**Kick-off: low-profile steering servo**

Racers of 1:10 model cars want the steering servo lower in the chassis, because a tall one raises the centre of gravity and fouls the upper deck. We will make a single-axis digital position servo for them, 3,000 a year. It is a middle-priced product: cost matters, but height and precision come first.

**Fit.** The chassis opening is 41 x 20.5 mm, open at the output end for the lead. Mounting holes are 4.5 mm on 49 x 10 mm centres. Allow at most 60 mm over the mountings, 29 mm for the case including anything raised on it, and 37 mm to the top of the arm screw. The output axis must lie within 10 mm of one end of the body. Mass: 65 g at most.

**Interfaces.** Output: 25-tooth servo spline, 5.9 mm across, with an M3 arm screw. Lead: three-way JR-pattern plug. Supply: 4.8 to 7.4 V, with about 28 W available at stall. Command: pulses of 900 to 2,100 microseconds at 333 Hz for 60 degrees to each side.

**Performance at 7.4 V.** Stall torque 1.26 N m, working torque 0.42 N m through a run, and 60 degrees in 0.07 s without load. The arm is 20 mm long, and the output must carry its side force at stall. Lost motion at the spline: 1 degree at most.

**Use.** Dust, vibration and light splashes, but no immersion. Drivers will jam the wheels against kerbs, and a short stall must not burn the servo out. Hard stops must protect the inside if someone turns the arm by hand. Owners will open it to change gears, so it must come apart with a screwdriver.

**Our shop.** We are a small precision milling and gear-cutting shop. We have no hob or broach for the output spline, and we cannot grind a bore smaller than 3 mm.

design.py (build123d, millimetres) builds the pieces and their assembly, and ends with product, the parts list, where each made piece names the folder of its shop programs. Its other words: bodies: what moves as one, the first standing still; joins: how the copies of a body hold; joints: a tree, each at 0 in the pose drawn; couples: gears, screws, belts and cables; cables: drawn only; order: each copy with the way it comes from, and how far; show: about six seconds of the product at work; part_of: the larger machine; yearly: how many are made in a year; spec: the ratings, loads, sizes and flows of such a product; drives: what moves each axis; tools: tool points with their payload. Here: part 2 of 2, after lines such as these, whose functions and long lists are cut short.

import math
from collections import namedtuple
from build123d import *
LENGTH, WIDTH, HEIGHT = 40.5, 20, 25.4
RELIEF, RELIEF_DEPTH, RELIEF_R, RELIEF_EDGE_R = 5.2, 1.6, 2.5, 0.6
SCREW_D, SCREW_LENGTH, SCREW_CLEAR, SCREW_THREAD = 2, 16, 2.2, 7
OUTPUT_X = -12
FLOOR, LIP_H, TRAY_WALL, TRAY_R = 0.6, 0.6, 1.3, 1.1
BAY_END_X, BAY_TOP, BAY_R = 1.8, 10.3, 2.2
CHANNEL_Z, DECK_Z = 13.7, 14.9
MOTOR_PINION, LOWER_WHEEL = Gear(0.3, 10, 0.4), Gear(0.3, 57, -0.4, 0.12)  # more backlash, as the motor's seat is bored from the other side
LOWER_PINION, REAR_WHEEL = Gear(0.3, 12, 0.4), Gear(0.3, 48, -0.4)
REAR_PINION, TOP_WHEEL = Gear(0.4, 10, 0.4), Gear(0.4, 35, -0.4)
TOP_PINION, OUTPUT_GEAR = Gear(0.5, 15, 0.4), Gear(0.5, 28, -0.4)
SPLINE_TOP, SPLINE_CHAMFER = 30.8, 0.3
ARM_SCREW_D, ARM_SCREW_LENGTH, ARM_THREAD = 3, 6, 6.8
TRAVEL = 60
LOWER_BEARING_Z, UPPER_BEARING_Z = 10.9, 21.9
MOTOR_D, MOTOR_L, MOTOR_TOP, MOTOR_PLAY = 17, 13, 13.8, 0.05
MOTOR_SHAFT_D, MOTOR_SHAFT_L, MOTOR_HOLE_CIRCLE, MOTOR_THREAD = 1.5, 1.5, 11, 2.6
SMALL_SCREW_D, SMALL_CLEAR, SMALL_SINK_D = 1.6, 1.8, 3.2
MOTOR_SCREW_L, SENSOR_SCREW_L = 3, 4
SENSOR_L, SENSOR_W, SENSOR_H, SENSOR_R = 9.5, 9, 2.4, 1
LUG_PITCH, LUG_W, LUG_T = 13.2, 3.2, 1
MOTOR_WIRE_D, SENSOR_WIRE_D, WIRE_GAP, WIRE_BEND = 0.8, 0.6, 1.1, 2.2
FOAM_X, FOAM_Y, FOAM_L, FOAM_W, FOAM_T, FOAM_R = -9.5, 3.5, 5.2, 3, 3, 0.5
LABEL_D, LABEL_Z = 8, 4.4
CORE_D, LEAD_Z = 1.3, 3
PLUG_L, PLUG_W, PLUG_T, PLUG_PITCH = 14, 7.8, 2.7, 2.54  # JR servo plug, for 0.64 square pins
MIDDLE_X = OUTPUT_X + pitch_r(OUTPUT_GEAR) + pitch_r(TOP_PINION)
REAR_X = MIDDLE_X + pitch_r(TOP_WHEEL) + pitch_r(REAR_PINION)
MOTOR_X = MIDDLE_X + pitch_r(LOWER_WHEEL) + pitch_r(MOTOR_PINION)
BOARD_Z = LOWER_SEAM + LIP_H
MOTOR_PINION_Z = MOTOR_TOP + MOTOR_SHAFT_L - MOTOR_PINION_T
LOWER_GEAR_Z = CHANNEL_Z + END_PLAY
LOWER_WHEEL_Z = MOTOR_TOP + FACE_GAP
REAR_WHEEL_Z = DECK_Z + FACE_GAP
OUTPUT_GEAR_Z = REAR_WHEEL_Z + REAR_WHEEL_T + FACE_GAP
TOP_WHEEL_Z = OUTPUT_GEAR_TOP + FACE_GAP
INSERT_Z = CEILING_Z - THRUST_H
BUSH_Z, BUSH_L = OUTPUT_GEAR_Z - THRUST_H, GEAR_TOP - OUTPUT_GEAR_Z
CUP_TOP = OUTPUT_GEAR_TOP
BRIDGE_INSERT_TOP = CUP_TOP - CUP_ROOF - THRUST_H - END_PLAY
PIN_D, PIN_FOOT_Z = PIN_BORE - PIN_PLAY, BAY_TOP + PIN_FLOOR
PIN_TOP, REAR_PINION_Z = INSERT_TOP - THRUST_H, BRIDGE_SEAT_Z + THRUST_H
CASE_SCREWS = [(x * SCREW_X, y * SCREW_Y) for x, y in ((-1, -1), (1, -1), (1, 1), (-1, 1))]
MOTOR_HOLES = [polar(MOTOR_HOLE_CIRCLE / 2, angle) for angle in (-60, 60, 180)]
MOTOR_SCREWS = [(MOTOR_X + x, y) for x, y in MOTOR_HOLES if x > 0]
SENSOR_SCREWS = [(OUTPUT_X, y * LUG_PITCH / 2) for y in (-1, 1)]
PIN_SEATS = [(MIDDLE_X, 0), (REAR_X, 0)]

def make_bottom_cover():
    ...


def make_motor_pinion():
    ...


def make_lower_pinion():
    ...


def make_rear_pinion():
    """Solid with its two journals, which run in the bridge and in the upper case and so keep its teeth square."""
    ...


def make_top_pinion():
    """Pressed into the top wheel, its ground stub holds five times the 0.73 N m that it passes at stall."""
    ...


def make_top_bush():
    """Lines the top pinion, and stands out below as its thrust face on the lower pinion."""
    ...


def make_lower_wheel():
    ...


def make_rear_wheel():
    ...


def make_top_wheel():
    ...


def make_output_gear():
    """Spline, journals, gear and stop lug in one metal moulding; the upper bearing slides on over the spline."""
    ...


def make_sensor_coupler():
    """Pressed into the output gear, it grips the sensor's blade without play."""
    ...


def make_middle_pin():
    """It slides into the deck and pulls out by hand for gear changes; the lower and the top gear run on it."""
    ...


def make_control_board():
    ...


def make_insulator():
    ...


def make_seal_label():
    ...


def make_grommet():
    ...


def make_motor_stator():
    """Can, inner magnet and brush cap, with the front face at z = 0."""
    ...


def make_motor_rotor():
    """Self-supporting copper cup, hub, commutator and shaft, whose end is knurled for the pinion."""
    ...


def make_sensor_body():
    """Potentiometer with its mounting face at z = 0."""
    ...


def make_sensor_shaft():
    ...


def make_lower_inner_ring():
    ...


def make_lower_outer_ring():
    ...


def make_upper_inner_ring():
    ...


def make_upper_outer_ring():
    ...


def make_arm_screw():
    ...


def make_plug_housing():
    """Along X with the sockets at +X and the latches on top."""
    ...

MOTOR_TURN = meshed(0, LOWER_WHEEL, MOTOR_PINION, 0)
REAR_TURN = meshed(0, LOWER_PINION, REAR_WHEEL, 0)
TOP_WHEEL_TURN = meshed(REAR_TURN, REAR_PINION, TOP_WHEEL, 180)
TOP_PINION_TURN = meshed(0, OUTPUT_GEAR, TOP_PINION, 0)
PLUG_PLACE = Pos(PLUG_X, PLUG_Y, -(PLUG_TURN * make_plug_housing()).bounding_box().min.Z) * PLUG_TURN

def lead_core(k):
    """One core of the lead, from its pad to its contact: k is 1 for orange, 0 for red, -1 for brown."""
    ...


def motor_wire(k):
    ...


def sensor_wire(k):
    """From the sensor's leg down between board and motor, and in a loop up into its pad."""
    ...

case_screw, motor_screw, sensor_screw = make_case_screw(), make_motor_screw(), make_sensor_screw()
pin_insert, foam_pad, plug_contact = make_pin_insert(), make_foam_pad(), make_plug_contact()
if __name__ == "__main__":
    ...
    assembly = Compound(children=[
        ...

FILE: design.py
        Location((0, 0, 0)) * make_bottom_cover(),  # Bottom cover-1
        *[Location((x, y, RELIEF_DEPTH), (180, 0, 0)) * case_screw for x, y in CASE_SCREWS],  # Case screw
        Location((OUTPUT_X, 0, LOWER_BEARING_Z)) * make_output_gear(),  # Output gear-1
        Location((OUTPUT_X, 0, LOWER_BEARING_Z)) * make_sensor_coupler(),  # Sensor coupler-1
        Location((OUTPUT_X, 0, SPLINE_TOP)) * make_arm_screw(),  # Arm screw-1
        Location((OUTPUT_X, 0, LOWER_BEARING_Z)) * make_lower_inner_ring(),  # Lower inner ring-1
        Location((OUTPUT_X, 0, LOWER_BEARING_Z)) * make_lower_outer_ring(),  # Lower outer ring-1
        Location((OUTPUT_X, 0, UPPER_BEARING_Z)) * make_upper_inner_ring(),  # Upper inner ring-1
        Location((OUTPUT_X, 0, UPPER_BEARING_Z)) * make_upper_outer_ring(),  # Upper outer ring-1
        Location((MIDDLE_X, 0, OUTPUT_GEAR_Z), (0, 0, TOP_PINION_TURN)) * make_top_pinion(),  # Top pinion-1
        Location((MIDDLE_X, 0, BUSH_Z)) * make_top_bush(),  # Top bush-1
        Location((MIDDLE_X, 0, TOP_WHEEL_Z), (0, 0, TOP_WHEEL_TURN)) * make_top_wheel(),  # Top wheel-1
        Location((REAR_X, 0, REAR_PINION_Z), (0, 0, REAR_TURN)) * make_rear_pinion(),  # Rear pinion-1
        Location((REAR_X, 0, REAR_WHEEL_Z), (0, 0, REAR_TURN)) * make_rear_wheel(),  # Rear wheel-1
        Location((MIDDLE_X, 0, LOWER_GEAR_Z)) * make_lower_pinion(),  # Lower pinion-1
        Location((MIDDLE_X, 0, LOWER_WHEEL_Z)) * make_lower_wheel(),  # Lower wheel-1
        Location((MOTOR_X, 0, MOTOR_PINION_Z), (0, 0, MOTOR_TURN)) * make_motor_pinion(),  # Motor pinion-1
        Location((MIDDLE_X, 0, PIN_FOOT_Z)) * make_middle_pin(),  # Middle pin-1
        *[Location((x, y, INSERT_Z)) * pin_insert for x, y in PIN_SEATS],  # Pin insert
        Location((REAR_X, 0, BRIDGE_INSERT_TOP), (180, 0, 0)) * pin_insert,  # Pin insert-3
        Location((MOTOR_X, 0, MOTOR_TOP)) * make_motor_stator(),  # Motor stator-1
        Location((MOTOR_X, 0, MOTOR_TOP)) * make_motor_rotor(),  # Motor rotor-1
        *[Location((x, y, DECK_Z)) * motor_screw for x, y in MOTOR_SCREWS],  # Motor screw
        Location((OUTPUT_X, 0, BAY_TOP)) * make_sensor_body(),  # Sensor body-1
        Location((OUTPUT_X, 0, BAY_TOP)) * make_sensor_shaft(),  # Sensor shaft-1
        *[Location((x, y, BAY_TOP - LUG_T), (180, 0, 0)) * sensor_screw for x, y in SENSOR_SCREWS],  # Sensor screw
        Location((0, 0, BOARD_Z)) * make_control_board(),  # Control board-1
        *[Location((FOAM_X, side * FOAM_Y, BAY_TOP - SENSOR_H - FOAM_T)) * foam_pad for side in (-1, 1)],  # Foam pad
        Location((0, 0, FLOOR)) * make_insulator(),  # Insulator-1
        Location((-LENGTH / 2, 0, LEAD_Z)) * make_grommet(),  # Grommet-1
        Location((LENGTH / 2, 0, LABEL_Z), (0, 90, 0)) * make_seal_label(),  # Seal label-1
        PLUG_PLACE * make_plug_housing(),  # Plug housing-1
        *[PLUG_PLACE * Pos(0, k * PLUG_PITCH, 0) * plug_contact for k in (-1, 0, 1)],  # Plug contact
    ])

ALUMINIUM, GEAR_STEEL, BEARING_STEEL, BRONZE = "aluminium 6061-T6", "case-hardening steel 16MnCr5", "bearing steel 100Cr6", "phosphor bronze"
MOTOR = "coreless DC motor 17 x 13, 7.4 V, 21500 rpm, 12.5 mN m and 3.8 A at stall, knurled 1.5 mm shaft"
SENSOR = "servo potentiometer 5 kOhm, 280 deg, flatted 3 mm shaft"
LOWER_BEARING, UPPER_BEARING = "ball bearing MR106 6x10x2.5, greased", "ball bearing MR106-2RS 6x10x3, sealed and greased"
PLUG = "JR servo plug, 7.4 V, 5 A for seconds and 3.5 A for good, 3 ways, 2.54 pitch, gilt crimp sockets"
ABOVE, BELOW = [0, 0, 1], [0, 0, -1]


def copies(name, count):
    return [f"{name}-{k + 1}" for k in range(count)]


def thread(d, pitch, at, start, end, male=False):
    return {"male": male, "d": d, "pitch": pitch, "from": [*at, start], "to": [*at, end]}


def idler(name, x, z):
    return {"name": name, "type": "hinge", "on": "case", "moves": name, "at": [x, 0, z], "axis": ABOVE}


product = {
    "name": "Low-profile coreless digital servo",
    "yearly": 3000,
    "part_of": "radio-controlled model car",
    "pieces": {
        "Upper case": {"folder": "upper_case", "material": ALUMINIUM, "finish": "silver anodised aluminium"},
        # Only the grooves, being cut after anodising, and the middle pin's seat are bare; the hollows inside are red too.
        # The seat is plugged in the bath, as the film would take up the pin's play.
        "Middle case": {"folder": "middle_case", "material": ALUMINIUM, "finish": "#cf2436 anodised", "inside": "aluminium"},
        "Bottom cover": {"folder": "bottom_cover", "material": ALUMINIUM, "finish": "silver anodised aluminium"},
        "Output gear": {"folder": "output_gear", "material": GEAR_STEEL, "finish": "steel"},
        "Sensor coupler": {"folder": "sensor_coupler", "material": "acetal (POM)", "finish": "white plastic"},
        "Top pinion": {"folder": "top_pinion", "material": GEAR_STEEL, "finish": "steel"},
        "Top bush": {"folder": "top_bush", "material": BRONZE, "finish": "bronze"},
        "Top wheel": {"folder": "top_wheel", "material": GEAR_STEEL, "finish": "steel"},
        "Rear pinion": {"folder": "rear_pinion", "material": GEAR_STEEL, "finish": "steel"},
        "Rear wheel": {"folder": "rear_wheel", "material": GEAR_STEEL, "finish": "steel"},
        "Lower pinion": {"folder": "lower_pinion", "material": "alloy steel 42CrMo4", "finish": "steel"},
        "Lower wheel": {"folder": "lower_wheel", "material": "brass C360", "finish": "brass"},
        "Motor pinion": {"folder": "motor_pinion", "material": "stainless steel 303", "finish": "stainless steel"},
        "Middle pin": {"folder": "middle_pin", "material": BEARING_STEEL, "finish": "steel"},
        "Pin insert": {"folder": "pin_insert", "material": BRONZE, "finish": "bronze"},
        # The controller's program is not part of the design
        "Control board": {"folder": "control_board", "material": "FR4", "finish": "green plastic"},
        "Insulator": {"folder": "insulator", "material": "PET", "finish": "white plastic"},
        "Foam pad": {"folder": "foam_pad", "material": "foam", "finish": "black foam"},
        "Seal label": {"folder": "seal_label", "material": "PET", "finish": "white plastic"},
        "Grommet": {"folder": "grommet", "material": "rubber NBR", "finish": "black rubber"},
        "Motor stator": {"bought": MOTOR, "material": "steel", "finish": "nickel", "grams": 12.5,
                         "threads": [thread(SMALL_SCREW_D, 0.35, at, 0, -MOTOR_THREAD) for at in MOTOR_HOLES]},
        "Motor rotor": {"bought": MOTOR, "material": "copper", "finish": "copper", "grams": 2},
        "Sensor body": {"bought": SENSOR, "material": "PBT-GF30", "finish": "black plastic", "grams": 0.4},
        "Sensor shaft": {"bought": SENSOR, "material": "brass", "finish": "brass", "grams": 0.5},
        "Lower inner ring": {"bought": LOWER_BEARING, "material": BEARING_STEEL, "finish": "steel", "grams": 0.26},
        "Lower outer ring": {"bought": LOWER_BEARING, "material": BEARING_STEEL, "finish": "steel", "grams": 0.29},
        "Upper inner ring": {"bought": UPPER_BEARING, "material": BEARING_STEEL, "finish": "steel", "grams": 0.3},
        "Upper outer ring": {"bought": UPPER_BEARING, "material": BEARING_STEEL, "finish": "steel", "grams": 0.4},
        "Case screw": {"bought": f"pan head screw JIS B 1111 M2x{SCREW_LENGTH}", "material": "steel", "finish": "blackened steel",
                       "threads": [thread(SCREW_D, 0.4, (0, 0), 0, -SCREW_LENGTH, male=True)]},
        "Arm screw": {"bought": f"ISO7045 M3x{ARM_SCREW_LENGTH}", "finish": "blackened steel"},
        "Motor screw": {"bought": f"countersunk screw JCIS 10-70 type 3 M1.6x{MOTOR_SCREW_L}", "material": "steel", "finish": "blackened steel",
                        "threads": [thread(SMALL_SCREW_D, 0.35, (0, 0), (SMALL_SCREW_D - SMALL_SINK_D) / 2, -MOTOR_SCREW_L, male=True)]},
        "Sensor screw": {"bought": f"ISO7045 M1.6x{SENSOR_SCREW_L}", "finish": "blackened steel"},
        "Plug housing": {"bought": PLUG, "material": "PA6", "finish": "#2c2c2e plastic", "grams": 0.2},
        "Plug contact": {"bought": PLUG, "material": "phosphor bronze", "finish": "gold", "grams": 0.07},
    },
    "bodies": {
        "case": ["Middle case-1"],
        "output": ["Output gear-1", "Sensor coupler-1", "Arm screw-1", "Sensor shaft-1", "Lower inner ring-1", "Upper inner ring-1"],
        "top gear": ["Top pinion-1", "Top wheel-1", "Top bush-1"],
        "rear gear": ["Rear pinion-1", "Rear wheel-1"],
        "lower gear": ["Lower pinion-1", "Lower wheel-1"],
        "rotor": ["Motor rotor-1", "Motor pinion-1"],
    },
    # All screws but the arm screw go in with medium threadlocker; film, foam and label are self-adhesive.
    # Pressing closes the bronze bush and inserts, so their bores are sized last: reamed to 2 H7 after pressing, the inserts with a bottoming reamer.
    # Grease: 0.3 g of synthetic (PAO) gear grease with PTFE, NLGI 2, -40 to 120 C, on all four meshes, all journals and all thrust faces.
    "joins": [
        *[[f"{gear} pinion-1", f"{gear} wheel-1", "press"] for gear in ("Top", "Rear", "Lower")],
        ["Motor pinion-1", "Motor rotor-1", "press"],
        ["Top bush-1", "Top pinion-1", "press"],
        ["Sensor coupler-1", "Output gear-1", "press"],
        ["Sensor shaft-1", "Sensor coupler-1", "press"],
        *[[part, "Middle case-1", "press"] for part in ("Pin insert-3", "Lower outer ring-1")],
        *[[part, "Upper case-1", "press"] for part in (*copies("Pin insert", 2), "Upper outer ring-1")],
        *[[pad, "Sensor body-1", "glue"] for pad in copies("Foam pad", 2)],
        ["Insulator-1", "Bottom cover-1", "glue"],
        ["Seal label-1", "Bottom cover-1", "glue"],  # it sticks to the middle case's ribs too
    ],
    "joints": [
        # 900 to 2100 microseconds command TRAVEL to each side; the stop lug meets the upper case's cross rib at 90 deg.
        {"name": "output", "type": "hinge", "on": "case", "moves": "output", "at": [OUTPUT_X, 0, UPPER_BEARING_Z], "axis": ABOVE, "range": [-TRAVEL, TRAVEL]},
        idler("top gear", MIDDLE_X, TOP_WHEEL_Z),
        idler("rear gear", REAR_X, CUP_TOP),
        idler("lower gear", MIDDLE_X, LOWER_WHEEL_Z),
        idler("rotor", MOTOR_X, MOTOR_TOP),
    ],
    "couples": [
        {"follows": "top gear", "drive": "output", "ratio": -OUTPUT_GEAR.teeth / TOP_PINION.teeth, "between": ["Top pinion-1", "Output gear-1"]},
        {"follows": "rear gear", "drive": "top gear", "ratio": -TOP_WHEEL.teeth / REAR_PINION.teeth, "between": ["Rear pinion-1", "Top wheel-1"]},
        {"follows": "lower gear", "drive": "rear gear", "ratio": -REAR_WHEEL.teeth / LOWER_PINION.teeth, "between": ["Lower pinion-1", "Rear wheel-1"]},
        {"follows": "rotor", "drive": "lower gear", "ratio": -LOWER_WHEEL.teeth / MOTOR_PINION.teeth, "between": ["Motor pinion-1", "Lower wheel-1"]},
    ],
    # 12.5 mN m x 149 gives 1.26 N m at stall down to 68% efficiency (greased: 77%), a third of it as working load; 21500 rpm / 149 gives 60 deg in 0.07 s.
    "drives": [{"joint": "output", "by": ["Motor stator-1", "Motor rotor-1"], "rated": 0.42, "peak": 1.26, "speed": 857, "brake": False}],
    "tools": [{"on": "Output gear-1", "at": [OUTPUT_X, 0, SPLINE_TOP], "payload_kg": 2}],
    # Rail VBAT: 4.8 to 7.4 V from the receiver, 3.8 A at stall, by the plug and the red and brown cores (22 AWG) to J1.
    # Rail +3V3: regulator U2 on the board, 10 mA, for the controller U1 and the sensor.
    # Motor: H-bridge Q1 to Q4, its high gates driven by Q5 and Q6, by two 26 AWG wires from J2.
    # Sensor: +3V3, wiper and ground by three 30 AWG wires, 20 long, from J3; U1 reads the wiper.
    # Command: the orange core, through R7 to U1. There is no brake, fan, fuse or stop button.
    # U1 ramps each reversal to keep to the stall current, and cuts the drive to a third once the wiper has not followed for 0.6 s.
    # From 70 C at its own sensor it keeps lowering the drive until the reading falls.
    "cables": [
        *[{"d": CORE_D, "finish": colour, "through": lead_core(k)} for k, colour in ((1, "#f5921e plastic"), (0, "#d8281e plastic"), (-1, "#6e3226 plastic"))],
        *[{"d": MOTOR_WIRE_D, "finish": colour, "through": motor_wire(k)} for k, colour in ((-1, "red plastic"), (1, "black plastic"))],
        *[{"d": SENSOR_WIRE_D, "finish": colour, "through": sensor_wire(k)} for k, colour in ((-1, "red plastic"), (0, "yellow plastic"), (1, "green plastic"))],
    ],
    "order": [
        {"put": ["Middle case-1"]},
        # The insert is reamed in place, and the case is washed before the bearing goes in.
        {"put": ["Pin insert-3"], "from": ABOVE, "travel": 6},
        {"put": ["Lower inner ring-1", "Lower outer ring-1"], "from": ABOVE, "travel": 10},
        # The sensor comes with its wires soldered on, and set to mid travel.
        {"put": ["Sensor body-1", "Sensor shaft-1"], "from": BELOW, "travel": 20},
        {"put": copies("Sensor screw", 2), "from": BELOW, "travel": 15},
        # The bearing guides the journal before the coupler meets the blade; the lug points to the lead's end.
        {"group": "output", "steps": [{"put": ["Output gear-1"]}, {"put": ["Sensor coupler-1"], "from": BELOW, "travel": 4}]},
        {"put": ["@output"], "from": ABOVE, "travel": 10},
        # Each gear is greased in its bore, on its journals and on its teeth as it goes in.
        {"group": "lower gear", "steps": [{"put": ["Lower pinion-1"]}, {"put": ["Lower wheel-1"], "from": BELOW, "travel": 4}]},
        {"put": ["@lower gear"], "from": [0, -1, 0], "travel": 20},
        # The pin slides down to the floor of its seat, and the case stays upright until the upper case traps it.
        {"put": ["Middle pin-1"], "from": ABOVE, "travel": 12},
        {"group": "motor", "steps": [{"put": ["Motor stator-1", "Motor rotor-1"]}, {"put": ["Motor pinion-1"], "from": ABOVE, "travel": 5}]},
        {"put": ["@motor"], "from": BELOW, "travel": 16},
        {"put": copies("Motor screw", 2), "from": ABOVE, "travel": 14},
        {"group": "rear gear", "steps": [{"put": ["Rear wheel-1"]}, {"put": ["Rear pinion-1"], "from": ABOVE, "travel": 6}]},
        {"put": ["@rear gear"], "from": ABOVE, "travel": 10},
        # The bush is reamed through once both it and the wheel are pressed home.
        {"group": "top gear", "steps": [{"put": ["Top pinion-1"]}, {"put": ["Top wheel-1"], "from": ABOVE, "travel": 4}, {"put": ["Top bush-1"], "from": BELOW, "travel": 7}]},
        {"put": ["@top gear"], "from": ABOVE, "travel": 16},
        {"group": "upper case", "steps": [
            {"put": ["Upper case-1"]},
            # Both inserts are reamed in place, and the case is washed before the bearing goes in.
            {"put": copies("Pin insert", 2), "from": BELOW, "travel": 15},
            {"put": ["Upper inner ring-1", "Upper outer ring-1"], "from": BELOW, "travel": 15}]},
        {"put": ["@upper case"], "from": ABOVE, "travel": 22},
        {"put": copies("Foam pad", 2), "from": BELOW, "travel": 10},
        # The sensor's wires hang out along the motor, and the board goes in beside them. All wires are soldered on its open underside,
        # and it folds out about its cut-out without unsoldering, to free the sensor's screws.
        {"put": ["Control board-1"], "from": BELOW, "travel": 8},
        # Grommet and plug are on the lead before it is soldered, and are put here one by one
        {"put": ["Grommet-1"], "from": BELOW, "travel": 6},
        {"group": "cover", "steps": [{"put": ["Bottom cover-1"]}, {"put": ["Insulator-1"], "from": ABOVE, "travel": 6}]},
        {"put": ["@cover"], "from": BELOW, "travel": 8},
        {"put": copies("Case screw", 4), "from": BELOW, "travel": 20},
        {"put": ["Arm screw-1"], "from": ABOVE, "travel": 8},
        {"put": ["Seal label-1"], "from": [1, 0, 0], "travel": 10},
        {"put": ["Plug housing-1", *copies("Plug contact", 3)], "from": ABOVE, "travel": 10},
    ],
    "show": [
        {"move": {"output": TRAVEL}, "seconds": 1.2},
        {"move": {"output": -TRAVEL}, "seconds": 2},
        {"move": {"output": TRAVEL / 2}, "seconds": 1.2},
        {"move": {"output": -TRAVEL / 2}, "seconds": 0.8},
        {"move": {"output": 0}, "seconds": 0.8},
    ],
    "spec": {"grams": 59, "volts": 7.4, "watts": 28, "mates": [["Output gear-1", "M3"]], "loads": [{"joint": "output", "newton_metres": 1.26}]},
}
